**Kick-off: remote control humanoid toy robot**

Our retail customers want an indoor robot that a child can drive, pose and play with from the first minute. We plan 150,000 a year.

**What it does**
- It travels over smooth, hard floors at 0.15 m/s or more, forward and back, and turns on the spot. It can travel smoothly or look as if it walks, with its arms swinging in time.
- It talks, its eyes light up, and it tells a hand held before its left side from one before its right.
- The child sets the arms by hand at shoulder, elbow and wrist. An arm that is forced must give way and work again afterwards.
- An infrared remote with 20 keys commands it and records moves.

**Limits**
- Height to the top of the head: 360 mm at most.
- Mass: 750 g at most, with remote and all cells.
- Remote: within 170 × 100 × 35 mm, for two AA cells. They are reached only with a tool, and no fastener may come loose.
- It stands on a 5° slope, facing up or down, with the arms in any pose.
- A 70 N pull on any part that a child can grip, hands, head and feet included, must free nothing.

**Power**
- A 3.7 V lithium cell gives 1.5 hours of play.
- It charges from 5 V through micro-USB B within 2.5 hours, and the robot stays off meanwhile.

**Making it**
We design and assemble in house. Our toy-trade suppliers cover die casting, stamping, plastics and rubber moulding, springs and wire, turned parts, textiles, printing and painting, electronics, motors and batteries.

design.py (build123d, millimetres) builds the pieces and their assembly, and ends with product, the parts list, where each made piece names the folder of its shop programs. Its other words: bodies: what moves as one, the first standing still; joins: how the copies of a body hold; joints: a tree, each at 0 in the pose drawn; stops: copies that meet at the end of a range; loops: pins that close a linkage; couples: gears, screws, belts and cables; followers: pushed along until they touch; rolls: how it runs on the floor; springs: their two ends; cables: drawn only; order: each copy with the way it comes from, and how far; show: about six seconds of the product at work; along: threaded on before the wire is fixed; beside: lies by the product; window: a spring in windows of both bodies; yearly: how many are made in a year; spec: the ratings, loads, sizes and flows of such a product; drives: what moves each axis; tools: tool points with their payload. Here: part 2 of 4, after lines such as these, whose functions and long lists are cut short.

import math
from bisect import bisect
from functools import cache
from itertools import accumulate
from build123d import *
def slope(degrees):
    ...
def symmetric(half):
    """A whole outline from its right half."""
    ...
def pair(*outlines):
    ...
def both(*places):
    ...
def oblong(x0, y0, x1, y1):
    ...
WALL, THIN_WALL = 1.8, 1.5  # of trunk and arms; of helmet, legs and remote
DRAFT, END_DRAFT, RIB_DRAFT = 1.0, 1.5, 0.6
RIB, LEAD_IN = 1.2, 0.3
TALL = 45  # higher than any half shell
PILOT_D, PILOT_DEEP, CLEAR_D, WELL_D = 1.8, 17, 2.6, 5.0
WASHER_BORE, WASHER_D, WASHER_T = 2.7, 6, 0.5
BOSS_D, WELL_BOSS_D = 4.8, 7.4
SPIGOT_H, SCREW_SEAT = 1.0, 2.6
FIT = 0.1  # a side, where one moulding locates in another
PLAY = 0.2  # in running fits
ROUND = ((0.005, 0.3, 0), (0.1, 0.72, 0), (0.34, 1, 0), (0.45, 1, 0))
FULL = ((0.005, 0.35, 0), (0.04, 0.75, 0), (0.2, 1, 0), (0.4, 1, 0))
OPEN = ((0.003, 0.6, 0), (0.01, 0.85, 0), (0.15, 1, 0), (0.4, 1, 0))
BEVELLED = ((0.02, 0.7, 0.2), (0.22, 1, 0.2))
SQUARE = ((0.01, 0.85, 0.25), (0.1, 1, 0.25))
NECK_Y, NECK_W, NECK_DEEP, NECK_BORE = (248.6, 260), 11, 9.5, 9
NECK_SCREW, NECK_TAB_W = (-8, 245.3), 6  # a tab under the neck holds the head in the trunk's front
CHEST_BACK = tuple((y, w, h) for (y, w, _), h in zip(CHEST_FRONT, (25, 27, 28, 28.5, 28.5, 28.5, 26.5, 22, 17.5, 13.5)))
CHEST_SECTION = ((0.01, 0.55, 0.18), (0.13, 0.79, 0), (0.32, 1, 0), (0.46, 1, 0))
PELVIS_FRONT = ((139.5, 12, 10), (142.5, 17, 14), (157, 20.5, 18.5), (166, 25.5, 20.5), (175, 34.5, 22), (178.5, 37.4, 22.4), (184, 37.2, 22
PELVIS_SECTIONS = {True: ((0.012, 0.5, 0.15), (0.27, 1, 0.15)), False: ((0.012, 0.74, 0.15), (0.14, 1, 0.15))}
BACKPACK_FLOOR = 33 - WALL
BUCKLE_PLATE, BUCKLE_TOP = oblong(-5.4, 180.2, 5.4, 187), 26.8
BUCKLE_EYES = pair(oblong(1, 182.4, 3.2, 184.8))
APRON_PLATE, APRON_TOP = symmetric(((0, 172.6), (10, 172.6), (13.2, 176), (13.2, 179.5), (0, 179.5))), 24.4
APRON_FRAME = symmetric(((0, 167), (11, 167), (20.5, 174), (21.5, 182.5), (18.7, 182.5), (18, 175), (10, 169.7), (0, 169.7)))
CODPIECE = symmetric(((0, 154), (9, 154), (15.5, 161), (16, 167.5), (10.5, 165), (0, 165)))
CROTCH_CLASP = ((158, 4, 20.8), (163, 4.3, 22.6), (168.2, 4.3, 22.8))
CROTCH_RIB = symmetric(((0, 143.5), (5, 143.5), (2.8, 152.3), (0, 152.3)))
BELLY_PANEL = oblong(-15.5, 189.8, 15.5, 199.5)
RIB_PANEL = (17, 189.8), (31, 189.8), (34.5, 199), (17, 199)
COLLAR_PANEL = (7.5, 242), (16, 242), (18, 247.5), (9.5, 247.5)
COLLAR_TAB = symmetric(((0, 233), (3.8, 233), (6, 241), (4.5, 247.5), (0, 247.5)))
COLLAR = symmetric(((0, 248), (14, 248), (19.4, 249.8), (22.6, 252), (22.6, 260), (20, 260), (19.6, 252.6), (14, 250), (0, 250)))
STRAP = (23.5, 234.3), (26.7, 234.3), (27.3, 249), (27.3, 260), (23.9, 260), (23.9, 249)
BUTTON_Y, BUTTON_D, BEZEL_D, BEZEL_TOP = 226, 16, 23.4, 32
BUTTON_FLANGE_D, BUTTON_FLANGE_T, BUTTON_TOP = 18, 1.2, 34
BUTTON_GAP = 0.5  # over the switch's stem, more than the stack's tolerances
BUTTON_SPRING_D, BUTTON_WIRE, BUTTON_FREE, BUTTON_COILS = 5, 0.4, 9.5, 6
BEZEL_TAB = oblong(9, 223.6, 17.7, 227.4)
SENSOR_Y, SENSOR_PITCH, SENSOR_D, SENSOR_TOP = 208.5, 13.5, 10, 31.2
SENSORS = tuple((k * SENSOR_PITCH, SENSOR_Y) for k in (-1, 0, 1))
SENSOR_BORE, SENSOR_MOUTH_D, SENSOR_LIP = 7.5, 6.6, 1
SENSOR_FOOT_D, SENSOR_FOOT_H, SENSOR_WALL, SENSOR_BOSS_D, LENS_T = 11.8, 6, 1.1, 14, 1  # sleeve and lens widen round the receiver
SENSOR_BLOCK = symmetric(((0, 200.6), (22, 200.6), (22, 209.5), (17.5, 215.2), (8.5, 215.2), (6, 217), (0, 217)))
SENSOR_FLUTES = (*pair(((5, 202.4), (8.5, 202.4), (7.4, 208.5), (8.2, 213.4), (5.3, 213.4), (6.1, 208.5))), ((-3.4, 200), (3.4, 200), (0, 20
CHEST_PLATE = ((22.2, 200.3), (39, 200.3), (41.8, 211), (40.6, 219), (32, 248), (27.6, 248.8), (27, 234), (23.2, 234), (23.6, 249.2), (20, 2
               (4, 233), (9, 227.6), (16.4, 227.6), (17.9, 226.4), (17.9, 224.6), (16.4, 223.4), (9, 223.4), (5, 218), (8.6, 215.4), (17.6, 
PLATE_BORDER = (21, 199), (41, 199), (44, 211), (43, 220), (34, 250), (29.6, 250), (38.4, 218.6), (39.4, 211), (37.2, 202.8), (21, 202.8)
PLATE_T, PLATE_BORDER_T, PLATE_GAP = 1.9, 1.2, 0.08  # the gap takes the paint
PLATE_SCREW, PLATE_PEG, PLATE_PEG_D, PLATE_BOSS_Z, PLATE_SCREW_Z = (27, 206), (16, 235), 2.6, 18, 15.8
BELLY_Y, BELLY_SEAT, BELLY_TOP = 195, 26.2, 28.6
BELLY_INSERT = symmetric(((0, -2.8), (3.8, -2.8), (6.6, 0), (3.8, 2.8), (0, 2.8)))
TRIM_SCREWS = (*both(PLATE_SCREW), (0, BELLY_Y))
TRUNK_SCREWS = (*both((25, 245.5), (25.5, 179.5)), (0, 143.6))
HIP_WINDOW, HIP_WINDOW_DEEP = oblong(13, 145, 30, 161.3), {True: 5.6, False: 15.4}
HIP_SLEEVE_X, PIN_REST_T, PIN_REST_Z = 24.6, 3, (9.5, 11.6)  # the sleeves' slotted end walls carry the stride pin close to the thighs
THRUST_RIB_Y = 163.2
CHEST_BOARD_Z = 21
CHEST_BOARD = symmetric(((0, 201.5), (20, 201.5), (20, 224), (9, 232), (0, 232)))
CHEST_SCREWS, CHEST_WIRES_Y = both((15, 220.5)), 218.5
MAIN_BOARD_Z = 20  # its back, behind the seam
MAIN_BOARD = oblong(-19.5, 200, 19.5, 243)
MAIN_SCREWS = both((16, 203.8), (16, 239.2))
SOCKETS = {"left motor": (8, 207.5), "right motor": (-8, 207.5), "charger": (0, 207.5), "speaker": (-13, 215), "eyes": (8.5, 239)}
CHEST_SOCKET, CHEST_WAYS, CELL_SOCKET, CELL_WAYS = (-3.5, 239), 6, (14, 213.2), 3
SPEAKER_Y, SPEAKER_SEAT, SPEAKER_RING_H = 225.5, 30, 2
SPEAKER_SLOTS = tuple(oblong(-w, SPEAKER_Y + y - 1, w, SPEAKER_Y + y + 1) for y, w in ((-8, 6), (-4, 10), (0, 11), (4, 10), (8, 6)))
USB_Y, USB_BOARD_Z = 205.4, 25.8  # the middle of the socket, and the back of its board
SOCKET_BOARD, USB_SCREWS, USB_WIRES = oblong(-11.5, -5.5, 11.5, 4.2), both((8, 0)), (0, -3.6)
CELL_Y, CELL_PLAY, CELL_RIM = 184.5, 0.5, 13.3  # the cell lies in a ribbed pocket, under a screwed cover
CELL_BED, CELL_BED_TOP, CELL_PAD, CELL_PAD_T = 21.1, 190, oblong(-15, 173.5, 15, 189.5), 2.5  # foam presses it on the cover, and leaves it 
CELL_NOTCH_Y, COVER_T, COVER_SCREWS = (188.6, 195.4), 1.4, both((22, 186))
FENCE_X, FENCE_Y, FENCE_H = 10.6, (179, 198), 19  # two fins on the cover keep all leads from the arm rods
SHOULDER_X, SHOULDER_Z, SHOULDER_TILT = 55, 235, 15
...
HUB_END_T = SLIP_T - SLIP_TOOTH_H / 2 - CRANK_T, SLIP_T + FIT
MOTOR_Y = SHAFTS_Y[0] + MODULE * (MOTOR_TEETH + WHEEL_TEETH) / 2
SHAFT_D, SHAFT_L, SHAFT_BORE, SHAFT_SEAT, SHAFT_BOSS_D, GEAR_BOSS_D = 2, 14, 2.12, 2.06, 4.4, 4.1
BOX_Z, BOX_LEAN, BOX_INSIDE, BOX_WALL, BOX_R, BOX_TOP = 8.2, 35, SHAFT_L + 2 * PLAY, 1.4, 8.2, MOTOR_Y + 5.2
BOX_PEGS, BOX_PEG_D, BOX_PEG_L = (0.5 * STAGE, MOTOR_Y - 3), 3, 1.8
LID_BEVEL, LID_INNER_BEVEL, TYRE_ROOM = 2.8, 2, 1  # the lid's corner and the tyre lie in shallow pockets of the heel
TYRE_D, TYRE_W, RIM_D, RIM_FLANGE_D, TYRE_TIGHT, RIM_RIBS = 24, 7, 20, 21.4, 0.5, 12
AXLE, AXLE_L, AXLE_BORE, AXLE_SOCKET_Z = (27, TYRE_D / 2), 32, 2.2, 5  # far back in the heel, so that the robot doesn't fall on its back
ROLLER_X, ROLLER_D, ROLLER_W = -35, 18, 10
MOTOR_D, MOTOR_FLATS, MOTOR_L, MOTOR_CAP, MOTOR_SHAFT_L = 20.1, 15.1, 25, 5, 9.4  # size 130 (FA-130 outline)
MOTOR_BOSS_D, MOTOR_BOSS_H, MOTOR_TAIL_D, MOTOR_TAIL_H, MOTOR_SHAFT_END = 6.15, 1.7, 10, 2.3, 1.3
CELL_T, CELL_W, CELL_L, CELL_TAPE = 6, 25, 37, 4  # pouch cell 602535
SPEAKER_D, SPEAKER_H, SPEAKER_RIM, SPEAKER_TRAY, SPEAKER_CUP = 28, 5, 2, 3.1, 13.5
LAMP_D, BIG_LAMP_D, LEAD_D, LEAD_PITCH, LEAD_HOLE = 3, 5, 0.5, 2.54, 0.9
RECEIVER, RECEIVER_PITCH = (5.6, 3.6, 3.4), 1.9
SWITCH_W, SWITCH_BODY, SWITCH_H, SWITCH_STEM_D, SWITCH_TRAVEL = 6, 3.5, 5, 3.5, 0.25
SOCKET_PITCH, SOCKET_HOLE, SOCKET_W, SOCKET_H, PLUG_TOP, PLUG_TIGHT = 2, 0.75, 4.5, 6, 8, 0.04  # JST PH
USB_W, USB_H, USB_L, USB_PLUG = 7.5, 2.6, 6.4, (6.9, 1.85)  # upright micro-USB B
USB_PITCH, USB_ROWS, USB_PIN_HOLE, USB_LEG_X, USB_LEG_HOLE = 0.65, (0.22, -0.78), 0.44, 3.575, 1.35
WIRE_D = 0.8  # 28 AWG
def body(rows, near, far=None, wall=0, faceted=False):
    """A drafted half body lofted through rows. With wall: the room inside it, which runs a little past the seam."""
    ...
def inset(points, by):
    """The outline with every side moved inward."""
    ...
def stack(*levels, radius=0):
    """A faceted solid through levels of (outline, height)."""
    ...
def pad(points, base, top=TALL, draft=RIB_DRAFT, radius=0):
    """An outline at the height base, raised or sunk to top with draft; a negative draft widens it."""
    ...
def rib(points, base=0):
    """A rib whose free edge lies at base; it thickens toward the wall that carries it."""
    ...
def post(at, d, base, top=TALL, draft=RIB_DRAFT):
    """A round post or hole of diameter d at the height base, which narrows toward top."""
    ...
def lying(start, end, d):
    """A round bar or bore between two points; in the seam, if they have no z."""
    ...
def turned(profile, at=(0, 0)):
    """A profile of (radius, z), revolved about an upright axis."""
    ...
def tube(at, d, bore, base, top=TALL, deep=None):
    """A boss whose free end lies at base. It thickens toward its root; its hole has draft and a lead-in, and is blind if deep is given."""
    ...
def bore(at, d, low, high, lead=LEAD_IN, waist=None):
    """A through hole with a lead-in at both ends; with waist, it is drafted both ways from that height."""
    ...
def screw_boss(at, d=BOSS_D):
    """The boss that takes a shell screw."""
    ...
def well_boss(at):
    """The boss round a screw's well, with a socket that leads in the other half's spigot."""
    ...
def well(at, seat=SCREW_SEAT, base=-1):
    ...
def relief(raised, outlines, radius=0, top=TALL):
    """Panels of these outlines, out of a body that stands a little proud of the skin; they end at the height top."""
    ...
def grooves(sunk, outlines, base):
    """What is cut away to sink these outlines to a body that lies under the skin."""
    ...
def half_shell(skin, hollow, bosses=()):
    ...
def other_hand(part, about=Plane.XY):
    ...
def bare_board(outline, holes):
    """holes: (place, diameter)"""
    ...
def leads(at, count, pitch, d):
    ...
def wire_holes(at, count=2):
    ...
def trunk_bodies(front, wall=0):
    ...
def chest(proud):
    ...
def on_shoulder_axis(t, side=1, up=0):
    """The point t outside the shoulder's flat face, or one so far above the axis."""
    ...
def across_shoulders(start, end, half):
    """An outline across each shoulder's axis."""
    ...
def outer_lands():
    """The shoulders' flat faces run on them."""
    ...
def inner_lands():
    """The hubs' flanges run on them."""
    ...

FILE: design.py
def saddles():
    """Each is the front half of a slip hub's bearing, with a flared mouth and two bosses for its cap."""
    d, ends, found = SLIP_RIM_D + PLAY, (SADDLE_T - BOSS_D, SADDLE_T + BOSS_D), []
    webs = across_shoulders(SADDLE_T - SADDLE_W / 2, SADDLE_T + SADDLE_W / 2, CAP_REACH - BOSS_D / 2 + 0.6)
    for s, web, mouth in zip((1, -1), webs, across_shoulders(*ends, d / 2 + 2 * LEAD_IN)):
        found += [rib(web).cut(lying(*(on_shoulder_axis(t, s) for t in ends), d), pad(mouth, 0, d / 4, 16)),
                  *(tube(on_shoulder_axis(SADDLE_T, s, up), BOSS_D, PILOT_D, 0, deep=PILOT_DEEP) for up in (CAP_REACH, -CAP_REACH))]
    return found


def trunk_openings(front):
    """Notches in the seam for neck, shoulder hubs and hips."""
    collar = pad(oblong(-NECK_W - FIT, NECK_Y[0], NECK_W + FIT, NECK_Y[1]), -1, NECK_DEEP + FIT)
    hubs = [lying(on_shoulder_axis(-6, s), on_shoulder_axis(3, s), HUB_JOURNAL_D + PLAY) for s in (1, -1)]
    return [collar, *hubs, *(pad(o, -1, HIP_WINDOW_DEEP[front]) for o in pair(HIP_WINDOW))]


def hip_sleeves(front):
    """They cover the pins between pelvis and thighs."""
    outline, deep = oblong(-HIP_SLEEVE_X, HIP_WINDOW[0][1] - WALL, HIP_SLEEVE_X, HIP_WINDOW[2][1] + WALL), HIP_WINDOW_DEEP[front] + WALL
    return stack((outline, 0), (inset(outline, deep * slope(DRAFT)), deep - 1.2), (inset(outline, 1.3), deep))


def frame_pocket(front):
    """The ribs round a tab of the pelvis frame, with a lead-in."""
    slot = oblong(-FRAME_TAB_W / 2 - FIT, FRAME_Z - FRAME_T - FIT, FRAME_TAB_W / 2 + FIT, FRAME_Z + FIT)
    base = (FRAME_FRONT if front else FRAME_BACK) + FIT
    return rib(inset(slot, -RIB), base).cut(pad(slot, base - 1), pad(inset(slot, -0.5), base, base + 1.2, 25))


def thrust_ribs():
    return [rib(o) for o in pair(oblong(ROD_X + 2 * PLAY, THRUST_RIB_Y, 30, THRUST_RIB_Y + RIB))]


@cache
def trunk_front_skin():
    with BuildPart() as skin:
        add([*trunk_bodies(True), hip_sleeves(True), *outer_lands()])
        add(relief(chest(0.8), [BELLY_PANEL, *pair(RIB_PANEL, COLLAR_PANEL)]))
        add([*relief(chest(PLATE_T), [COLLAR_TAB, *pair(STRAP)]), *relief(chest(PLATE_T), pair(BEZEL_TAB), 1.4), *relief(chest(PLATE_BORDER_T), [COLLAR])])
        add(relief(body(PELVIS_FRONT, PELVIS_SECTIONS[True], wall=-1.2, faceted=True), [APRON_FRAME, CODPIECE, CROTCH_RIB]))
        add([pad(APRON_PLATE, 22, APRON_TOP, 15), body(CROTCH_CLASP, SQUARE, faceted=True)])
        add([pad(BUCKLE_PLATE, 24, BUCKLE_TOP, 3), pad(SENSOR_BLOCK, 23, SENSOR_TOP, DRAFT), post((0, BUTTON_Y), BEZEL_D, 24, BEZEL_TOP, DRAFT)])
        add([*(pad(o, BUCKLE_TOP - 0.6, draft=-DRAFT) for o in BUCKLE_EYES), *(pad(o, SENSOR_TOP - 0.8, draft=-DRAFT) for o in SENSOR_FLUTES)], mode=Mode.SUBTRACT)
        add(pad([(x, y + BELLY_Y) for x, y in inset(BELLY_INSERT, -FIT)], BELLY_SEAT, draft=-DRAFT), mode=Mode.SUBTRACT)
        add([well(at, PLATE_BOSS_Z, PLATE_SCREW_Z - 1) for at in TRIM_SCREWS], mode=Mode.SUBTRACT)
        add([post(at, PLATE_PEG_D + 2 * FIT, 21, draft=-RIB_DRAFT) for at in both(PLATE_PEG)], mode=Mode.SUBTRACT)
    return skin.part


@cache
def trunk_front_hollow():
    with BuildPart() as hollow:
        add(trunk_bodies(True, WALL))
        add([screw_boss(at) for at in TRUNK_SCREWS], mode=Mode.SUBTRACT)
        add([tube(at, BOSS_D, PILOT_D, CHEST_BOARD_Z) for at in CHEST_SCREWS], mode=Mode.SUBTRACT)
        add([post(at, WELL_BOSS_D, PLATE_SCREW_Z, draft=-RIB_DRAFT) for at in TRIM_SCREWS], mode=Mode.SUBTRACT)
        add([post(at, SENSOR_BOSS_D, CHEST_BOARD_Z + SENSOR_FOOT_H, draft=-RIB_DRAFT) for at in SENSORS], mode=Mode.SUBTRACT)
        add([frame_pocket(True), *thrust_ribs(), *inner_lands(), *saddles()], mode=Mode.SUBTRACT)
        add([tube(NECK_SCREW, BOSS_D, PILOT_D, 0, deep=PILOT_DEEP), *(tube(at, BOSS_D, PILOT_D, FRAME_WEB_Z) for at in FRAME_SCREWS)], mode=Mode.SUBTRACT)
        add([post(at, d, CHEST_BOARD_Z, CHEST_BOARD_Z + high) for at in SENSORS for d, high in ((SENSOR_D + 3 * FIT, TALL), (SENSOR_FOOT_D + 3 * FIT, SENSOR_FOOT_H))])
        add([post((0, BUTTON_Y), BUTTON_FLANGE_D + 3 * PLAY, CHEST_BOARD_Z + 2, BEZEL_TOP - WALL), post((0, BUTTON_Y), BUTTON_D + 3 * PLAY, CHEST_BOARD_Z + 2)])
        add(trunk_openings(True))
    return hollow.part


def make_trunk_front():
    return half_shell(trunk_front_skin(), trunk_front_hollow(), TRUNK_SCREWS)


@cache
def trunk_back_skin():
    usb = inset(oblong(-USB_W / 2, USB_Y - USB_H / 2, USB_W / 2, USB_Y + USB_H / 2), -LEAD_IN)
    with BuildPart() as skin:
        add([*trunk_bodies(False), hip_sleeves(False), *outer_lands()])
        add([*relief(body(CHEST_BACK, CHEST_SECTION, wall=-PLATE_T), pair(STRAP)), *relief(body(CHEST_BACK, CHEST_SECTION, wall=-PLATE_BORDER_T), [COLLAR])])
        add([well(at) for at in TRUNK_SCREWS], mode=Mode.SUBTRACT)
        add([pad(o, BACKPACK_FLOOR - 1.4, draft=-DRAFT, radius=0.6) for o in (*SPEAKER_SLOTS, usb)], mode=Mode.SUBTRACT)
    return skin.part


def cell_room(grow=0):
    return inset(oblong(-CELL_L / 2, CELL_Y - CELL_W / 2, CELL_L / 2, CELL_Y + CELL_W / 2), -CELL_PLAY - grow)


def cell_pocket():
    """Four ribs with a notch for the leads, a flat bed for the foam, and the cover's bosses."""
    (x0, y0), _, (x1, _), _ = cell_room(RIB / 2)
    notch = pad(oblong(x1 - RIB, CELL_NOTCH_Y[0], x1 + RIB, CELL_NOTCH_Y[1]), CELL_RIM - 1, CELL_RIM + CELL_T - 1)
    return [rib(cell_room(RIB), CELL_RIM).cut(pad(cell_room(), CELL_RIM - 1), notch), rib(oblong(x0, y0, x1, CELL_BED_TOP), CELL_BED),
            *(tube(at, BOSS_D, PILOT_D, CELL_RIM) for at in COVER_SCREWS)]


def pin_rests():
    """The end walls of the hip sleeves; the motors' leads pass in front of their upper part."""
    x0, x1, y, half = HIP_SLEEVE_X - PIN_REST_T, HIP_SLEEVE_X + 1, HIP_Z + BAR_AT[1], (STRIDE_PIN_D + PLAY) / 2
    slots = pair(oblong(x0 - 2, y - half, x1 + 2, y + half))
    walls = zip(pair(oblong(x0, HIP_WINDOW[0][1] - 1, x1, HIP_Z - 1)), pair(oblong(x0, HIP_Z - 2, x1, HIP_WINDOW[2][1] + 1)), slots)
    return [rib(low, PIN_REST_Z[0]).fuse(rib(high, PIN_REST_Z[1])).cut(stack((inset(slot, -1), PIN_REST_Z[0] - 0.5), (slot, PIN_REST_Z[1]), (inset(slot, FIT / 2), HIP_WINDOW_DEEP[False])))
            for low, high, slot in walls]


@cache
def trunk_back_hollow():
    ring, seat = SPEAKER_D / 2 + FIT, SPEAKER_D / 2 - SPEAKER_RIM
    with BuildPart() as hollow:
        add(trunk_bodies(False, WALL))
        add([well_boss(at) for at in TRUNK_SCREWS], mode=Mode.SUBTRACT)
        add([*(tube(at, BOSS_D, PILOT_D, MAIN_BOARD_Z) for at in MAIN_SCREWS), *(tube((x, USB_Y + y), BOSS_D, PILOT_D, USB_BOARD_Z) for x, y in USB_SCREWS)], mode=Mode.SUBTRACT)
        add(turned([(ring + FIT, SPEAKER_SEAT - SPEAKER_RING_H), (ring + RIB, SPEAKER_SEAT - SPEAKER_RING_H), (ring + RIB + FIT, BACKPACK_FLOOR + 1),
                    (seat, BACKPACK_FLOOR + 1), (seat, SPEAKER_SEAT), (ring, SPEAKER_SEAT)], (0, SPEAKER_Y)), mode=Mode.SUBTRACT)
        add([*cell_pocket(), frame_pocket(False), *thrust_ribs(), *inner_lands()], mode=Mode.SUBTRACT)
        add(trunk_openings(False))
        add(pin_rests(), mode=Mode.SUBTRACT)
    return hollow.part


def make_trunk_back():
    return other_hand(half_shell(trunk_back_skin(), trunk_back_hollow()))


def make_cell_cover():
    """z = 0 lies on the pocket's ribs."""
    with BuildPart() as cover:
        with BuildSketch():
            Polygon(*cell_room(RIB), align=None)
            with Locations(*COVER_SCREWS):
                Circle(WASHER_D / 2 - PLAY)
                Circle(CLEAR_D / 2, mode=Mode.SUBTRACT)
        extrude(amount=COVER_T)
        add([pad(o, COVER_T, FENCE_H) for o in pair(oblong(FENCE_X - 0.7, FENCE_Y[0], FENCE_X + 0.7, FENCE_Y[1]))])
    return cover.part


def cap_seat():
    return lying((-CAP_REACH, 0), (CAP_REACH, 0), SLIP_RIM_D + PLAY)


def make_shoulder_cap():
    """The rear half of a slip hub's bearing; x is the shoulder's axis."""
    ears = (0, CAP_REACH), (0, -CAP_REACH)
    with BuildPart() as cap:
        add(lying((-CAP_W, 0), (CAP_W, 0), SLIP_RIM_D + PLAY + 2 * WALL))
        add(pad(oblong(-CAP_W / 2, -CAP_REACH, CAP_W / 2, CAP_REACH), 0), mode=Mode.INTERSECT)
        add([pad(oblong(-CAP_W / 2 - FIT, -CAP_REACH, CAP_W / 2 + FIT, CAP_REACH), 0, CAP_EAR_T), *(post(at, BOSS_D + 2 * PLAY, 0, CAP_EAR_T) for at in ears)])
        add([cap_seat(), *(post(at, CLEAR_D, 0, CAP_EAR_T, 0) for at in ears)], mode=Mode.SUBTRACT)
    return cap.part


@cache
def chest_plate_skin():
    with BuildPart() as skin:
        add(relief(chest(PLATE_T), [CHEST_PLATE]))
        add([post((0, BUTTON_Y), BEZEL_D + PLAY, -1, draft=-RIB_DRAFT), *grooves(chest(PLATE_BORDER_T), [PLATE_BORDER], 2)], mode=Mode.SUBTRACT)
    return skin.part


@cache
def chest_plate_hollow():
    with BuildPart() as hollow:
        add(chest(PLATE_GAP))
        add([tube(PLATE_SCREW, WELL_D - 2 * FIT, PILOT_D, PLATE_BOSS_Z), post(PLATE_PEG, PLATE_PEG_D, 22, draft=-RIB_DRAFT)], mode=Mode.SUBTRACT)
    return hollow.part


@cache
def make_left_chest_plate():
    return half_shell(chest_plate_skin(), chest_plate_hollow())


def make_right_chest_plate():
    return other_hand(make_left_chest_plate(), Plane.YZ)


def make_power_button():
    """Its flange lies under the bezel at z = 0; its post works the switch and guides the spring."""
    r, top = BUTTON_D / 2, BUTTON_TOP - BEZEL_TOP + WALL
    foot = CHEST_BOARD_Z + SWITCH_H + BUTTON_GAP - BEZEL_TOP + WALL
    with BuildPart() as button:
        with BuildSketch(Plane.XZ):
            with BuildLine():
                Polyline((0, top - WALL), (0, foot), (1.5, foot), (1.6, top - WALL), (BUTTON_SPRING_D / 2 + PLAY, top - WALL), (r - 1.9, top - 2.6), (r - 1.6, -BUTTON_FLANGE_T),
                         (BUTTON_FLANGE_D / 2, -BUTTON_FLANGE_T), (BUTTON_FLANGE_D / 2, 0), (r, 0), (r - FIT, top - 1.5), (r - 0.8, top - 0.9), (r - 2.2, top - 0.7), (r - 2.5, top - 1), (r - 2.9, top - 0.6))
                TangentArc((0, top), (r - 2.9, top - 0.6), tangent=(1, 0))
                Line((0, top), (0, top - WALL))
            make_face()
        revolve(axis=Axis.Z)
    return button.part


def button_fitted():
    return BUTTON_TOP - WALL - CHEST_BOARD_Z - SWITCH_BODY


def make_button_spring():
    return coil(BUTTON_SPRING_D, BUTTON_WIRE, button_fitted())


def sensor_top():
    return SENSOR_TOP - CHEST_BOARD_Z + 0.5


def make_sensor_sleeve():
    """An opaque tube round an emitter or the receiver. The trunk presses its foot on the chest board, so no light passes from one to the next."""
    r, foot, bore_r, step, top = SENSOR_D / 2, SENSOR_FOOT_D / 2, SENSOR_BORE / 2, SENSOR_FOOT_H - SENSOR_WALL, sensor_top()
    with BuildPart() as sleeve:
        with BuildSketch(Plane.XZ):
            Polygon((foot - SENSOR_WALL, 0), (foot, 0), (foot - FIT, SENSOR_FOOT_H), (r, SENSOR_FOOT_H), (r - FIT, top - LEAD_IN), (r - 0.5, top), (SENSOR_MOUTH_D / 2 + 0.5, top),
                    (SENSOR_MOUTH_D / 2, top - SENSOR_LIP), (bore_r, top - SENSOR_LIP), (bore_r + FIT, step), (foot - SENSOR_WALL - FIT, step), align=None)
        revolve(axis=Axis.Z)
    return sleeve.part

def make_sensor_window():
    """A dark lens on a stepped skirt; it is shut in between the chest board and the lip of its sleeve."""
    r, foot, eye = SENSOR_BORE / 2 - FIT, SENSOR_FOOT_D / 2 - SENSOR_WALL - PLAY, SENSOR_MOUTH_D / 2 - FIT
    step, top = SENSOR_FOOT_H - SENSOR_WALL - PLAY, sensor_top() - SENSOR_LIP - FIT
    with BuildPart() as window:
        with BuildSketch(Plane.XZ):
            with BuildLine():
                Polyline((0, top + 0.6), (0, top + 0.4 - LENS_T), (r - LENS_T, top - LENS_T), (r + FIT - LENS_T, step - LENS_T), (foot - FIT - LENS_T, step - LENS_T), (foot - LENS_T, 0),
                         (foot, 0), (foot - FIT, step), (r + FIT, step), (r, top - PLAY), (r - PLAY, top), (eye, top))
                TangentArc((0, top + 0.6), (eye, top), tangent=(1, 0))
            make_face()
        revolve(axis=Axis.Z)
    return window.part


def make_belly_insert():
    high = BELLY_TOP - BELLY_SEAT
    with BuildPart() as insert:
        add(stack((BELLY_INSERT, 0), (inset(BELLY_INSERT, FIT), high - 0.8), (inset(BELLY_INSERT, 1), high)))
        add(tube((0, 0), WELL_D - 2 * FIT, PILOT_D, PLATE_BOSS_Z - BELLY_SEAT, 0))
    return insert.part


def make_chest_board():
    lamps = (h for at in SENSORS[::2] for h in leads(at, 2, LEAD_PITCH, LEAD_HOLE))
    return bare_board(CHEST_BOARD, [*((at, CLEAR_D) for at in CHEST_SCREWS), *lamps, *leads(SENSORS[1], 3, RECEIVER_PITCH, LEAD_HOLE), *wire_holes((0, CHEST_WIRES_Y), CHEST_WAYS)])


def make_main_board():
    sockets = *((at, 2) for at in SOCKETS.values()), (CELL_SOCKET, CELL_WAYS), (CHEST_SOCKET, CHEST_WAYS)
    return bare_board(MAIN_BOARD, [*((at, CLEAR_D) for at in MAIN_SCREWS), *(h for at, ways in sockets for h in leads(at, ways, SOCKET_PITCH, SOCKET_HOLE))])


def usb_holes():
    """The socket's five pins, in two rows, and the legs of its shell."""
    return [*(((x, USB_ROWS[k % 2]), d) for k, ((x, _), d) in enumerate(leads((0, 0), 5, USB_PITCH, USB_PIN_HOLE))), *((at, USB_LEG_HOLE) for at in both((USB_LEG_X, 0)))]


def make_socket_board():
    """It is drawn about the middle of its socket."""
    return bare_board(SOCKET_BOARD, [*((at, CLEAR_D) for at in USB_SCREWS), *usb_holes(), *wire_holes(USB_WIRES)])


def shell_body(*curves):
    """A half dome that lies level when the arm hangs."""
    with BuildPart() as ball:
        with BuildSketch():
            with BuildLine():
                for k, curve in enumerate(curves):
                    ThreePointArc(*curve) if len(curve) == 3 else Spline(*curve)
                    if k:
                        Line(curves[k - 1][-1], curve[0])
                Polyline(curves[-1][-1], (curves[0][0][0], 0), curves[0][0])
            make_face()
        revolve(axis=Axis.X, revolution_arc=180)
    return ball.part.rotate(Axis.Z, -SHOULDER_TILT)


def seat_plane(x):
    return Plane((x, 0, 0), z_dir=(1, 0, -slope(END_DRAFT)))


def ring_seat(face):
    """A collar that presses a ring onto the upper arm's face, and four ribs that centre the ring on the pivot."""
    spoke = rib(oblong(BOSS_D / 2 - 0.2, -RIB / 2 - 0.2, RING_BORE / 2 - FIT, RIB / 2 + 0.2), face + PLAY)
    return [*(spoke.rotate(Axis.Z, a) for a in range(45, 360, 90)), tube((0, 0), RING_BORE + 2 * RING_CORD - PLAY, RING_BORE - PLAY, face + RING_GAP)]


@cache
def shoulder_skin(front):
    with BuildPart() as skin:
        add(shell_body(SHELL_RING, SHELL_DOME, SHELL_KNOB))
        split(bisect_by=seat_plane(-SHOULDER_SEAT))
        if not front:
            add([well(at) for at in SHELL_SCREWS], mode=Mode.SUBTRACT)
    return skin.part


@cache
def shoulder_hollow(front):
    wall_x, key_y = WALL - SHOULDER_SEAT, HUB_HEAD / 2 + FIT
    reach = [(ARM_R + FIT) / math.cos(math.radians(a)) for a in LIFT_RANGE]
    opening = tuple((y, -reach[0] - y * slope(LIFT_RANGE[0]), reach[1] - y * slope(LIFT_RANGE[1]), SHELL_OPENING_DEEP) for y in (-30, -7))
    with BuildPart() as hollow:
        add(shell_body(SHELL_ROOM))
        split(bisect_by=seat_plane(wall_x))
        add([screw_boss(at) if front else well_boss(at) for at in SHELL_SCREWS], mode=Mode.SUBTRACT)
        if front:
            add([rib(oblong(BOSS_D / 2 - 0.8, -WALL / 2 - FIT, WELL_BOSS_D / 2 - FIT, WALL / 2 + FIT)).rotate(Axis.Z, a) for a in range(45, 360, 90)], mode=Mode.SUBTRACT)
            add(ring_seat(ARM_CHEEK), mode=Mode.SUBTRACT)
        else:
            add([rib(oblong(-RIB / 2, 3, RIB / 2, CHEEK_RIB_L), ARM_CHEEK).rotate(Axis.Z, a) for a in range(0, 360, 90)], mode=Mode.SUBTRACT)
        add([rib(oblong(wall_x - 1, s * key_y, wall_x + 2.4, s * (key_y + RIB))) for s in (1, -1)], mode=Mode.SUBTRACT)
        add([body(opening, OPEN, faceted=True), lying((-SHOULDER_SEAT - 1, 0), (wall_x + 1, 0), HUB_JOURNAL_D + FIT)])
    return hollow.part


@cache
def shoulder_half(front):
    return half_shell(shoulder_skin(front), shoulder_hollow(front), SHELL_SCREWS if front else ())


def make_left_shoulder_front():
    return shoulder_half(True)


def make_left_shoulder_back():
    return other_hand(shoulder_half(False))


def make_right_shoulder_front():
    return other_hand(shoulder_half(True))


def make_right_shoulder_back():
    return shoulder_half(False)


def upper_arm_bodies(wall=0):
    r, base = ELBOW_R - wall, -0.5 if wall else 0
    with BuildPart() as tongue:
        with BuildSketch(Plane.XY.offset(base)):
            with BuildLine():
                arc = CenterArc((0, -UPPER_ARM), r, 180, 180)
                Polyline(arc @ 1, (r, ARM_NECK[0][0] + 2.5), (-r, ARM_NECK[0][0] + 2.5), arc @ 0)
            make_face()
        extrude(amount=ELBOW_H - wall - base, taper=DRAFT)
    return [body(ARM_HEAD, ARM_HEAD_SECTION, wall=wall), body(ARM_NECK, ROUND, wall=wall, faceted=True), body(ARM_COLLAR, BEVELLED, wall=wall, faceted=True), tongue.part]


@cache
def upper_arm_skin(outer):
    with BuildPart() as skin:
        add(upper_arm_bodies())
        add(post((0, -UPPER_ARM), PIVOT_HOLE, -1, draft=-RIB_DRAFT), mode=Mode.SUBTRACT)
        if not outer:
            add(well(ARM_SCREW), mode=Mode.SUBTRACT)
    return skin.part


@cache
def upper_arm_hollow(outer):
    with BuildPart() as hollow:
        add(upper_arm_bodies(WALL))
        add(screw_boss(ARM_SCREW) if outer else well_boss(ARM_SCREW), mode=Mode.SUBTRACT)
        add(lying((-TALL, 0), (TALL, 0), PIVOT_HOLE))
    return hollow.part


def make_upper_arm_outer():
    return half_shell(upper_arm_skin(True), upper_arm_hollow(True), [ARM_SCREW])


def make_upper_arm_inner():
    return other_hand(half_shell(upper_arm_skin(False), upper_arm_hollow(False)))


def forearm_bodies(wall=0):
    return [body(FOREARM_ROWS, BEVELLED, wall=wall), body(ELBOW_CAP, BEVELLED, wall=wall, faceted=True),
            post((0, 0), ELBOW_EAR_D - 2 * wall, -0.5 if wall else 0, ELBOW_EAR_H - wall)]


@cache
def forearm_skin(outer):
    with BuildPart() as skin:
        add(forearm_bodies())
        add([body(FOREARM_DROP, FULL), body(FOREARM_BADGE, SQUARE, faceted=True), post((0, 0), ELBOW_RING_D, ELBOW_EAR_H - 1, ELBOW_RING_H, 5)])
        add([body(FOREARM_KEEL, ROUND), *relief(body(FOREARM_ROWS, BEVELLED, wall=-0.6), [WRIST_BAND])])
        if outer:
            add(relief(body(FOREARM_ROWS, BEVELLED, wall=-0.8), [FOREARM_PANEL]))
            add(post((0, 0), WELL_D, ELBOW_RING_H - 1, draft=-5), mode=Mode.SUBTRACT)
        else:
            add([well(at) for at in ((0, 0), FOREARM_SCREW)], mode=Mode.SUBTRACT)
    return skin.part


@cache
def forearm_hollow(outer):
    r, slot = ELBOW_R + PLAY, ELBOW_H + PLAY * outer
    with BuildPart() as hollow:
        add(forearm_bodies(WALL))
        add([pad(oblong(-20, -r, ELBOW_R + FIT, 20), -1, slot), post((0, 0), 2 * r + 2 * PLAY, -1, slot)])
        if outer:
            add(post((0, 0), RING_BORE + 2 * RING_CORD + 2 * PLAY, ELBOW_H, ELBOW_H + RING_GAP))
            add(ring_seat(ELBOW_H), mode=Mode.SUBTRACT)
        add([screw_boss((0, 0), WELL_BOSS_D), screw_boss(FOREARM_SCREW)] if outer else [well_boss((0, 0)), well_boss(FOREARM_SCREW)], mode=Mode.SUBTRACT)
        add(rib(oblong(-TALL, -FOREARM, TALL, WRIST_WALL - FOREARM), -1), mode=Mode.SUBTRACT)
        add(lying((0, -FOREARM - 1), (0, WRIST_WALL + 1 - FOREARM), 2 * WRIST_R + PLAY))
    return hollow.part


@cache
def forearm_half(outer):
    return half_shell(forearm_skin(outer), forearm_hollow(outer), ((0, 0), FOREARM_SCREW) if outer else ())


def make_left_forearm_outer():
    return forearm_half(True)


def make_left_forearm_inner():
    return other_hand(forearm_half(False))


def make_right_forearm_outer():
    return other_hand(forearm_half(True))


def make_right_forearm_inner():
    return forearm_half(False)


def wrist_stem():
    low, high = WRIST_FLANGE
    with BuildPart() as stem:
        with BuildSketch():
            Polygon((0, -1.5), (WRIST_R, -1.5), (WRIST_R, low), (WRIST_FLANGE_R, low + PLAY), (WRIST_FLANGE_R, high - 0.4), (0, high), align=None)
        revolve(axis=Axis((0, 0, 0), (0, -1, 0)), revolution_arc=180)
    return stem.part


def finger(x0, x1, curl):
    """A curled finger with a plain bend at its knuckle."""
    def outline(tip, by):
        return inset(((x0, FINGER_TIP_Y), (x0, tip + 1.3), (x0 + 1.3, tip), (x1 - 1.3, tip), (x1, tip + 1.3), (x1, FINGER_TIP_Y)), by)
    return stack((outline(KNUCKLE_Y, 0), 0), (outline(KNUCKLE_Y + PLAY, FIT), KNUCKLE_Z), (outline(FINGER_BEND_Y, 3 * FIT), curl - 1), (outline(FINGER_BEND_Y + 0.2, 1.3), curl))


def finger_room(first, second):
    """The room inside two fingers."""
    def outline(tip, by):
        return inset(oblong(first[0], tip + 0.8, second[1] + 0.3, FINGER_TIP_Y), WALL + by)
    return stack((outline(KNUCKLE_Y, -FIT), -0.8), (outline(KNUCKLE_Y + PLAY, 0), KNUCKLE_Z - 0.5), (outline(FINGER_BEND_Y - 0.6, PLAY), second[2] - WALL - 0.3))


@cache
def hand_skin(plate):
    with BuildPart() as skin:
        add([body(HAND_PLATE if plate else PALM, BEVELLED, faceted=True), body(THUMB_BACK if plate else THUMB, FULL), wrist_stem()])
        if plate:
            add(relief(body(HAND_PLATE, BEVELLED, wall=-0.7, faceted=True), [HAND_PANEL, KNUCKLE_BAND]))
            add(stack((HAND_BADGE, 2), (inset(HAND_BADGE, FIT), HAND_BADGE_H - 3.6), (inset(HAND_BADGE, 1.5), HAND_BADGE_H), radius=1.5))
        else:
            add([finger(*f) for f in FINGERS])
            add(well(HAND_SCREW), mode=Mode.SUBTRACT)
    return skin.part


@cache
def hand_hollow(plate):
    with BuildPart() as hollow:
        add(body(HAND_PLATE if plate else PALM, BEVELLED, wall=WALL, faceted=True))
        add(body(tuple((y, WRIST_R, WRIST_R) for y in (-6, WRIST_FLANGE[1] + 3)), ROUND, wall=WALL + PLAY, faceted=True))
        add(body(THUMB_BACK if plate else THUMB, FULL, wall=WALL))
        if plate:
            add(pad(inset(HAND_BADGE, WALL + 0.6), 2, HAND_BADGE_H - WALL, 3))
        else:
            add([finger_room(*FINGERS[:2]), finger_room(*FINGERS[2:]), pad(oblong(-TALL, GRIP_HOLE[0], THUMB[0][2], GRIP_HOLE[1]), -1, GRIP_HOLE_DEEP, 3)])
        add(screw_boss(HAND_SCREW) if plate else well_boss(HAND_SCREW), mode=Mode.SUBTRACT)
    return hollow.part


@cache
def hand_half(plate):
    return half_shell(hand_skin(plate), hand_hollow(plate), [HAND_SCREW] if plate else ())


def make_left_hand_plate():
    return hand_half(True)


def make_right_hand_plate():
    return other_hand(hand_half(True))


def make_left_fist():
    return other_hand(hand_half(False))


def make_right_fist():
    return hand_half(False)


def thigh_bodies(outer, wall=0):
    base, top = -0.5 if wall else 0, TONGUE_H - wall
    tongue = post((0, -THIGH), 2 * (TONGUE_R - wall), base, top, DRAFT).intersect(pad(inset(TONGUE, wall), -1, draft=DRAFT))
    return [body(THIGH_OUTER if outer else THIGH_INNER, THIGH_FRONT, THIGH_BACK, wall), *tongue.solids()]


def stride_slot(width, base, top=TALL, draft=0):
    """The arc that the stride pin sweeps; as a slot, it ends the stride both ways."""
    radius, middle = math.hypot(*BAR_AT), math.degrees(math.atan2(BAR_AT[1], BAR_AT[0]))
    with BuildPart() as slot:
        with BuildSketch(Plane.XY.offset(base)):
            SlotArc(CenterArc((0, 0), radius, middle - STRIDE, 2 * STRIDE, mode=Mode.PRIVATE), width)
        extrude(amount=top - base, taper=draft)
    return slot.part


@cache
def thigh_skin(outer):
    with BuildPart() as skin:
        add(thigh_bodies(outer))
        if outer:
            add([well(at, INSERT_BOSS_Z, INSERT_SCREW_Z - 1) for at in INSERT_SCREWS], mode=Mode.SUBTRACT)
        else:
            add(pad(HIP_LAND, 5, HIP_LAND_Z, 2, 2))
            add([post(at, d, 2, draft=-RIB_DRAFT) for at, d in (((0, 0), ROD_SPIGOT_D), (ROD_SCREW, CLEAR_D))], mode=Mode.SUBTRACT)
            add([post(ROD_SCREW, ROD_KEY_D + FIT, HIP_LAND_Z - ROD_KEY_H, draft=-RIB_DRAFT), *(well(at) for at in THIGH_SCREWS)], mode=Mode.SUBTRACT)
            add([stride_slot(STRIDE_PIN_D + PLAY, 2), pad(HIP_WIRE_WINDOW, 2, draft=-RIB_DRAFT, radius=0.6)], mode=Mode.SUBTRACT)
    return skin.part


def thigh_side(y):
    return THIGH_SIDE - y * slope(THIGH_TAPER)


@cache
def thigh_hollow(outer):
    eye_end, guide_w, end = BAR_TOP_L / 2 + PLAY, BAR_TOP_D + 2 * PLAY, TONGUE[0][1]
    notch = oblong(TONGUE_WIRE_X - TONGUE_NOTCH_W / 2, end - 1, TONGUE_WIRE_X + TONGUE_NOTCH_W / 2, end + 3)
    with BuildPart() as hollow:
        add(thigh_bodies(outer, THIN_WALL))
        add([pad(BAR_WAY, -1, BAR_RIB_H / 2 + 0.6), pad(TONGUE_NECK, -1, TONGUE_NECK_H), pad(notch, -1, TONGUE_NOTCH_H)])
        add([post((0, -THIGH), PIN_BOSS_D, 0, draft=-RIB_DRAFT), *(screw_boss(at) if outer else well_boss(at) for at in THIGH_SCREWS)], mode=Mode.SUBTRACT)
        if not outer:
            add(rib(oblong(THIGH_SCREWS[1][0] + WELL_D / 2, -THIGH - RIB, -PIN_D / 2, -THIGH + RIB), SPIGOT_H), mode=Mode.SUBTRACT)
        add(post((0, -THIGH), PIN_D + PIN_PLAY + 0.25, -1))
        if outer:
            add([tube((0, 0), HIP_BOSS_D, HIP_PIN_D + PLAY, 2), rib(oblong(BAR_AT[0] - BAR_TOP_D / 2, BAR_AT[1] - RIB / 2, TALL, BAR_AT[1] + RIB / 2), eye_end)], mode=Mode.SUBTRACT)
            add([post(at, WELL_BOSS_D, INSERT_SCREW_Z, draft=-RIB_DRAFT) for at in INSERT_SCREWS], mode=Mode.SUBTRACT)
        else:
            add([post(ROD_SCREW, WELL_BOSS_D, HIP_LAND_Z - HIP_LAND_T, draft=-RIB_DRAFT), post((0, 0), ROD_HUB_D + RIB, HIP_LAND_Z - HIP_LAND_T, draft=-RIB_DRAFT),
                 stride_slot(guide_w + 2 * RIB, EYE_GUIDE_Z, HIP_LAND_Z + 2, -RIB_DRAFT), rib(EYE_GUIDE_BACK, EYE_GUIDE_Z)], mode=Mode.SUBTRACT)
            add(stride_slot(guide_w + FIT, EYE_GUIDE_Z - 1, eye_end, RIB_DRAFT))
    return hollow.part


@cache
def thigh_half(outer):
    return half_shell(thigh_skin(outer), thigh_hollow(outer), THIGH_SCREWS if outer else ())


def make_left_thigh_outer():
    return thigh_half(True)


def make_left_thigh_inner():
    return other_hand(thigh_half(False))


def make_right_thigh_outer():
    return other_hand(thigh_half(True))


def make_right_thigh_inner():
    return thigh_half(False)


def on_thigh(lift=0):
    """The thigh's flat outer face, or a plane above it."""
    return Plane((0, 0, THIGH_SIDE + lift), x_dir=(1, 0, 0), z_dir=(0, slope(THIGH_TAPER), 1))


def insert_body(wall=0):
    outline = inset(THIGH_INSERT, wall)
    levels = (inset(outline, 0.35), -1), (inset(outline, 0.5), INSERT_H - 2.2 - wall / 2), (inset(outline, 2.7), INSERT_H - wall)
    return Solid.make_loft([Wire.make_polygon([(x, y, thigh_side(y) + z) for x, y in points]) for points, z in levels], True)


@cache
def thigh_insert_skin():
    with BuildPart() as skin:
        add(insert_body())
        add([post(at, WELL_D + 1, INSERT_BOSS_Z, thigh_side(at[1]), 0) for at in INSERT_SCREWS])  # it takes in the bosses
        add([pad(o, thigh_side(o[0][1]) + INSERT_H - 0.9, draft=-12) for o in INSERT_NOTCHES], mode=Mode.SUBTRACT)
    return skin.part


@cache
def thigh_insert_hollow():
    with BuildPart() as hollow:
        add(insert_body(INSERT_WALL + 0.6))
        with Locations(on_thigh(FIT)):
            Box(4 * TALL, 4 * TALL, TALL, align=(Align.CENTER, Align.CENTER, Align.MAX))
        add([tube(at, WELL_D - 2 * FIT, PILOT_D, INSERT_BOSS_Z) for at in INSERT_SCREWS], mode=Mode.SUBTRACT)
    return hollow.part


@cache
def make_left_thigh_insert():
    return half_shell(thigh_insert_skin(), thigh_insert_hollow())


def make_right_thigh_insert():
    return other_hand(make_left_thigh_insert())


def make_leg_bar():
    eyes = ((0, 0), BAR_TOP_D, BAR_TOP_L, STRIDE_PIN_D, BAR_LEAD_IN), ((0, -THIGH), BAR_FOOT_D, BAR_FOOT_L, PIN_D, LEAD_IN)
    with BuildPart() as bar:
        add([pad(oblong(-w / 2, -THIGH, w / 2, 0), 0, high / 2) for w, high in ((BAR_W, BAR_T), (BAR_RIB_W, BAR_RIB_H))])
        add([post(at, d, 0, length / 2) for at, d, length, _, _ in eyes])
        mirror(about=Plane.XY)
        add([bore(at, d + PIN_PLAY, -length / 2, length / 2, lead, 0) for at, _, length, d, lead in eyes], mode=Mode.SUBTRACT)
    return bar.part


def boot_rows(outer):
    foot = tuple((*r[:3], r[3] - INNER_FOOT_LESS * (not outer)) for r in FOOT)
    shin = tuple((*r[:3], r[3] - less * (not outer)) for r, less in zip(SHIN, INNER_SHIN_LESS))
    return foot, shin


def ankle_top(outer):
    return boot_rows(outer)[1][1][3] + ANKLE_H


def boot_bodies(outer, wall=0):
    foot, shin = boot_rows(outer)
    return [body(foot, FOOT_TOE, FOOT_HEEL, wall), body(shin, SHIN_FRONT, SHIN_BACK, wall), body(INSTEP, SQUARE, wall=wall), body(CUFF, FULL, wall=wall),
            post(KNEE, KNEE_EAR_D - 2 * wall, -0.5 if wall else 0, KNEE_EAR_H - wall, 2)]


@cache
def boot_skin(outer):
    foot, shin = boot_rows(outer)
    ankle = ankle_top(outer)
    with BuildPart() as skin:
        add(boot_bodies(outer))
        add(relief(body(foot, FOOT_TOE, FOOT_HEEL, -0.9), [TOE_BAND, TOE_RIDGE, FOOT_PANEL]))
        add(relief(body(foot, FOOT_TOE, FOOT_HEEL, -0.9), [TOE_BUMPER], top=TOE_BUMPER_W))
        add(pad(oblong(HEEL_GATE_X - 1, HEEL_GATE_Y - 2, HEEL_GATE_X, HEEL_GATE_Y + 2), 0, GATE_FLAT_H))
        add(relief(body(CUFF, FULL, wall=-0.8), CUFF_BANDS))
        add(relief(body(CUFF, FULL, wall=-0.8), [CUFF_BAR], top=CUFF_BAR_W))
        add(relief(body(shin, SHIN_FRONT, SHIN_BACK, -0.5), [SHIN_PLATE] if outer else [SHIN_PLATE, SHIN_RIDGE]))
        if outer:
            add(relief(body(shin, SHIN_FRONT, SHIN_BACK, -1.2), [SHIN_RIDGE, CALF_PANEL]))
        add([post(ANKLE_AT, ANKLE_D + 2, ankle - 9, ankle, 7), post(KNEE, KNEE_RING_D, KNEE_EAR_H - 1, KNEE_RING_H, 8)])
        add([post(ANKLE_AT, ANKLE_CAP_D, ankle - ANKLE_DISH, draft=-20), post(KNEE, WELL_D - 1, KNEE_EAR_H + 0.2, draft=-8)], mode=Mode.SUBTRACT)
        add(turned([(r, ankle + z) for r, z in ANKLE_GROOVE], ANKLE_AT), mode=Mode.SUBTRACT)
        add(post(ANKLE_AT, ANKLE_STUD_D, ankle - ANKLE_DISH, ankle - PLAY, 20))
        if not outer:
            (x, y), half = BOOT_SCREWS[0], TOE_SCALLOP_W / 2
            add([well(at) for at in BOOT_SCREWS], mode=Mode.SUBTRACT)
            add([pad(oblong(x - WELL_D, y - half, x, y + half), TOE_SCALLOP_Z, draft=-RIB_DRAFT),
                 lying((x - WELL_D, y, TOE_SCALLOP_Z), (x, y, TOE_SCALLOP_Z), TOE_SCALLOP_W - FIT)], mode=Mode.SUBTRACT)
    return skin.part


def sole_rib(x, y, start):
    """It props the boss of a wheel's pin on the sole."""
    return rib(oblong(x - RIB / 2, SOLE + 1, x + RIB / 2, y - SHAFT_BOSS_D / 2 + 0.3), start + 1.5)


def lid_pocket():
    """The room for the gearbox's corner, behind the axle."""
    (x, y), r, top = AXLE, BOX_R + PLAY, BOX_Z + BOX_INSIDE + BOX_WALL + PLAY
    room = turned([(0, 0), (r + top * slope(DRAFT), 0), (r, top - LID_BEVEL), (r - LID_BEVEL, top), (0, top)], AXLE)
    return room.intersect(pad(oblong(x + BOX_R / 3, 0, x + 2 * r, y + 2 * r), 0)).solids()

@cache
def boot_hollow(outer):
    (x, y), slot = WIRE_GRIP, WIRE_D - WIRE_PINCH
    bar_x, bar_y, bar_z = BAR_AT[0], KNEE[1] + BAR_AT[1], BAR_FOOT_L / 2 + PLAY
    dish, tail = ankle_top(outer) - THIN_WALL - ANKLE_DISH, MOTOR_L + MOTOR_TAIL_H + BOX_WALL - BOX_Z
    windows = [(oblong(x - half, -1, x + half, SOLE + THIN_WALL + 1), w / 2 + 0.8) for x, half, w in ((AXLE[0], 9.6, TYRE_W + 2), (ROLLER_X, 7.8, ROLLER_W))]
    with BuildPart() as hollow:
        add([*boot_bodies(outer, THIN_WALL), post(ANKLE_AT, ANKLE_D - 2 * THIN_WALL, ankle_top(outer) - 9, dish, 7)])
        add([pad(KNEE_OPENING, -1, TONGUE_H + PLAY), *(pad(o, -1, h) for o, h in windows)])
        add(post(AXLE, TYRE_D + 2 * TYRE_ROOM, -1, TYRE_W / 2 + TYRE_ROOM))
        if outer:
            add(lid_pocket())
        add([screw_boss(at) if outer else well_boss(at) for at in BOOT_SCREWS], mode=Mode.SUBTRACT)
        add([tube(KNEE, PIN_BOSS_D, PIN_D + PIN_PLAY, TONGUE_H + PLAY), tube((bar_x, bar_y), PIN_BOSS_D, PIN_D + PIN_PLAY, bar_z, deep=(BAR_PIN_L - BAR_FOOT_L) / 2),
             tube((ROLLER_X, ROLLER_D / 2), SHAFT_BOSS_D, SHAFT_BORE, ROLLER_W / 2 + PLAY, deep=(ROLLER_PIN_L - ROLLER_W) / 2)], mode=Mode.SUBTRACT)
        add(rib(oblong(bar_x - RIB / 2, bar_y - BAR_WEB_L, bar_x + RIB / 2, bar_y - PIN_BOSS_D / 2 + 0.5), bar_z + 1.5), mode=Mode.SUBTRACT)
        add([sole_rib(ROLLER_X, ROLLER_D / 2, ROLLER_W / 2), rib(oblong(x - WIRE_GRIP_W / 2, y - RIB / 2, x + WIRE_GRIP_W / 2, y + RIB / 2))], mode=Mode.SUBTRACT)
        if outer:
            add(pad(oblong(x - slot / 2, y - RIB, x + slot / 2, y + RIB), -1, 2 * WIRE_D + PLAY, 0))
            add([tube(in_gearbox(y), BOX_PEG_D + 2.6, BOX_PEG_D + FIT, BOX_Z + BOX_INSIDE + BOX_WALL) for y in BOX_PEGS], mode=Mode.SUBTRACT)
        else:
            add(tube(AXLE, SHAFT_BOSS_D, AXLE_BORE, AXLE_SOCKET_Z, deep=AXLE_L - BOX_Z - BOX_INSIDE - AXLE_SOCKET_Z + 4 * PLAY), mode=Mode.SUBTRACT)
            add(sole_rib(*AXLE, AXLE_SOCKET_Z), mode=Mode.SUBTRACT)
            add(post(in_gearbox(MOTOR_Y), WELL_BOSS_D, tail + LEAD_IN, draft=-DRAFT), mode=Mode.SUBTRACT)
            add(post(in_gearbox(MOTOR_Y), SHAFT_D + 1.4, tail, dish, DRAFT))  # the shaft's rear end turns free in it
    return hollow.part


@cache
def boot_half(outer):
    return half_shell(boot_skin(outer), boot_hollow(outer), BOOT_SCREWS if outer else ())


def make_left_boot_outer():
    return boot_half(True)


def make_left_boot_inner():
    return other_hand(boot_half(False))


def make_right_boot_outer():
    return other_hand(boot_half(True))


def make_right_boot_inner():
    return boot_half(False)


def frame_pins():
    """Where the hip pin and the stride pin cross the frame, as (y, z, diameter)."""
    return (0, HIP_Z - FRAME_Z, HIP_PIN_D), (BAR_AT[0], HIP_Z + BAR_AT[1] - FRAME_Z, STRIDE_PIN_D)


def make_pelvis_frame():
    tab, half, (clip_x, clip_y) = FRAME_TAB_W / 2, CENTRING_WINDOW / 2, WIRE_CLIP
    plate = symmetric(((0, -FRAME_FRONT - FRAME_TAB_L), (tab, -FRAME_FRONT - FRAME_TAB_L), (tab, -FRAME_FRONT), (FRAME_W - 2, -FRAME_FRONT), (FRAME_W, 4 - FRAME_FRONT),
                       (FRAME_W, FRAME_BACK), (tab, FRAME_BACK), (tab, FRAME_BACK + FRAME_TAB_L), (0, FRAME_BACK + FRAME_TAB_L)))
    trough = oblong(-half, CENTRING_Y - CENTRING_D / 2 - PLAY, half, CENTRING_Y + CENTRING_D / 2 + PLAY)
    clip, slot = (oblong(clip_x - t / 2, clip_y - w / 2, clip_x + t / 2, clip_y + w / 2) for t, w in ((RIB, WIRE_CLIP_W), (2 * RIB, WIRE_D - WIRE_PINCH)))
    with BuildPart() as frame:
        add(pad(plate, 0, -FRAME_T, 0))
        for side in (1, -1):
            with BuildSketch(Plane.YZ.offset(side * (FRAME_W - CHEEK_T / 2))):
                Polygon(*CHEEK, align=None)
            cheek = extrude(amount=CHEEK_T, both=True, mode=Mode.PRIVATE)
            add(cheek & pad(oblong(side * (FRAME_W - CHEEK_T), CHEEK[0][0], side * FRAME_W, TALL), -FRAME_T, -TALL))
        add([pad(inset(trough, -RIB), 0, CENTRING_D / 2 - PLAY).cut(pad(trough, 0, draft=0)), *(pad(o, 0, WIRE_CLIP_H) for o in pair(clip))])
        add([pad(o, WIRE_CLIP_H - 2 * WIRE_D - PLAY, WIRE_CLIP_H, 0) for o in pair(slot)], mode=Mode.SUBTRACT)
        add(pad(oblong(1 - FRAME_W, -FRAME_WEB_Z, FRAME_W - 1, FRAME_WEB_T - FRAME_WEB_Z), -FRAME_T, -FRAME_WEB_H))
        for x, y in FRAME_SCREWS:  # slots, open downward
            add([lying((x, -FRAME_WEB_Z - 1, y - FRAME_Z), (x, 0, y - FRAME_Z), CLEAR_D),
                 pad(oblong(x - CLEAR_D / 2, -FRAME_WEB_Z - 1, x + CLEAR_D / 2, 0), y - FRAME_Z, -TALL, -RIB_DRAFT)], mode=Mode.SUBTRACT)
        add([post((0, 0), ROCKER_SEAT_D, 0, ROCKER_SEAT), post((0, 0), ROCKER_POST_D, ROCKER_SEAT, ROCKER_SEAT + ROCKER_T), post((0, 0), BOSS_D, ROCKER_SEAT + ROCKER_T, ROCKER_TOP)])
        add(bore((0, 0), PILOT_D, -FRAME_T, ROCKER_TOP, waist=LEAD_IN * 2 - FRAME_T), mode=Mode.SUBTRACT)
        add([lying((-TALL, y, z), (TALL, y, z), d - PIN_TIGHT) for y, z, d in frame_pins()], mode=Mode.SUBTRACT)
    return frame.part


def make_rocker():
    """Its flattened ball ends ride in the arm rods; the lugs on its tail squeeze the centring spring either way."""
    lug, half, top = (CENTRING_WINDOW + ROCKER_LUG_D) / 2, ROCKER_T / 2, ROCKER_T / 2 + PLAY + ROCKER_LIP
    root, neck = (ROCKER_HUB_D / 4, ROCKER_HUB_D / 2 - 0.8), (ROCKER_ARM - ROD_T / 2, ROCKER_NECK_W / 2)
    with BuildPart() as rocker:
        with BuildSketch():
            Polygon(*symmetric(((0, CENTRING_Y - 2.6), (lug + 1.8, CENTRING_Y - 2.6), (lug + 1.8, CENTRING_Y + 2), (4.5, -4.5), (4.5, 0), (0, 0))), align=None)
        extrude(amount=ROCKER_TAIL_T / 2, both=True)
        with BuildSketch():
            Polygon(*symmetric(((root[0], -root[1]), (neck[0], -neck[1]), neck, root)), align=None)
        extrude(amount=half, both=True)
        with Locations(*both((ROCKER_ARM, 0))):
            Sphere(ROCKER_BALL_D / 2, rotation=(0, 90, 0))
        Box(4 * ROCKER_ARM, 4 * ROCKER_ARM, ROCKER_T, mode=Mode.INTERSECT)
        add([post((0, 0), ROCKER_HUB_D, 0, z) for z in (-half, top)])
        add([post(at, ROCKER_LUG_D, 0, FRAME_Z + CENTRING_D / 2 + PLAY - ROCKER_Z) for at in both((lug, CENTRING_Y))])
        add([post((0, 0), ROCKER_POST_D + PLAY, -half, half + PLAY), post((0, 0), BOSS_D + 2 * PLAY, half, top)], mode=Mode.SUBTRACT)
    return rocker.part


def make_arm_rod():
    """z = 0 is the lever's outer face; hub and peg point outward."""
    land, slot_y, foot = LEG_X - HIP_LAND_Z - ROD_X, ROCKER_Z - HIP_Z, ROD_SCREW[1] - 2.8
    with BuildPart() as rod:
        with BuildSketch():
            Polygon(*symmetric(((0, foot), (1.6, foot), (3.2, foot + 1.6), (ROD_HUB_D / 2 + 0.3, -2), (ROD_W / 2, slot_y - 4), (ROD_W / 2, slot_y + 3), (4.4, slot_y + 9),
                                (3, ROD_L + 1), (1.6, ROD_L + 3), (0, ROD_L + 3))), align=None)
            with Locations((0, slot_y)):
                RectangleRounded(ROCKER_BALL_D + PLAY, ROD_SLOT_H, 1, mode=Mode.SUBTRACT)
            with Locations(THIGH_SCREWS[0]):
                Circle(ROD_ACCESS_D / 2, mode=Mode.SUBTRACT)
        extrude(amount=-ROD_T)
        add([post((0, 0), ROD_HUB_D, 0, land), post(ROD_SCREW, ROD_KEY_D + 2 * PLAY + FIT, 0, land), pad(oblong(-1.6, ROD_SCREW[1], 1.6, 0), 0, land)])
        add([post((0, 0), ROD_SPIGOT_D, land, land + HIP_LAND_T), post(ROD_SCREW, ROD_KEY_D, land, land + ROD_KEY_H), post((0, ROD_L), ROD_PEG_D, 0, ROD_PEG_L)])
        add([bore((0, 0), HIP_PIN_D + PIN_PLAY, -ROD_T, land + HIP_LAND_T, 2 * LEAD_IN, ROD_WAIST), bore(ROD_SCREW, PILOT_D, -ROD_T, land + ROD_KEY_H, waist=ROD_WAIST)], mode=Mode.SUBTRACT)
    return rod.part


def make_shoulder_hub():
    """x is the shoulder's axis. The square head is keyed in the shell, the flange lies inside the trunk's wall."""
    (head0, head1), (flange0, flange1), (end0, end1) = HUB_HEAD_T, HUB_FLANGE_T, HUB_END_T
    with BuildPart() as hub:
        with BuildSketch():
            Polygon((end0, 0), (end0, HUB_END_D / 2 - LEAD_IN), (end0 + LEAD_IN, HUB_END_D / 2), (end1, HUB_END_D / 2), (end1, HUB_STEM_D / 2 - LEAD_IN), (end1 + LEAD_IN, HUB_STEM_D / 2),
                    (flange0, HUB_STEM_D / 2), (flange0 + FIT, HUB_FLANGE_D / 2), (flange1 - PLAY, HUB_FLANGE_D / 2), (flange1, HUB_JOURNAL_D / 2), (head0 + 1, HUB_JOURNAL_D / 2), (head0 + 1, 0), align=None)
        revolve(axis=Axis.X)
        for side in (1, -1):
            add(pad(oblong(head0, -HUB_HEAD / 2, head1, HUB_HEAD / 2), 0, side * HUB_HEAD / 2, DRAFT))
            add(pad(oblong(end1 + LEAD_IN, -HUB_KEY_R, flange0 + 0.5, HUB_KEY_R), 0, side * HUB_KEY_W / 2, 0))
        add(hub_cores(), mode=Mode.SUBTRACT)
    return hub.part


def hub_cores(beyond=1):
    """The stepped hollow of head and stem, and the screw's pilot hole, each drafted along the axis."""
    head, stem = (post((0, 0), d, end, HUB_HEAD_T[1] + beyond, -DRAFT) for d, end in HUB_CORES)
    pilot = post((0, 0), PILOT_D - FIT, HUB_END_T[0] + HUB_PILOT_DEEP, HUB_END_T[0] - beyond, -RIB_DRAFT)
    return [core.rotate(Axis.Y, 90) for core in (head + stem, pilot)]


def face_teeth(first):
    """Radial teeth about z = 0, whose flanks run to the axis; first: the angle of one from y."""
    flank = slope(90 / SLIP_TEETH)
    ends = []
    for r in SLIP_R:
        high = SLIP_TOOTH_H / 2 * r / SLIP_R[1]
        steps = (1.85, -SLIP_TOOTH_H / 2), (1.85, -0.85 * high), (0.25, 0.75 * high)
        half = [(w * r * flank, r, z) for w, z in steps]
        ends.append(Wire.make_polygon([*half, *((-x, y, z) for x, y, z in half[::-1])]))
    tooth = Solid.make_loft(ends, True)
    return [tooth.rotate(Axis.Z, first + k * 360 / SLIP_TEETH) for k in range(SLIP_TEETH)]
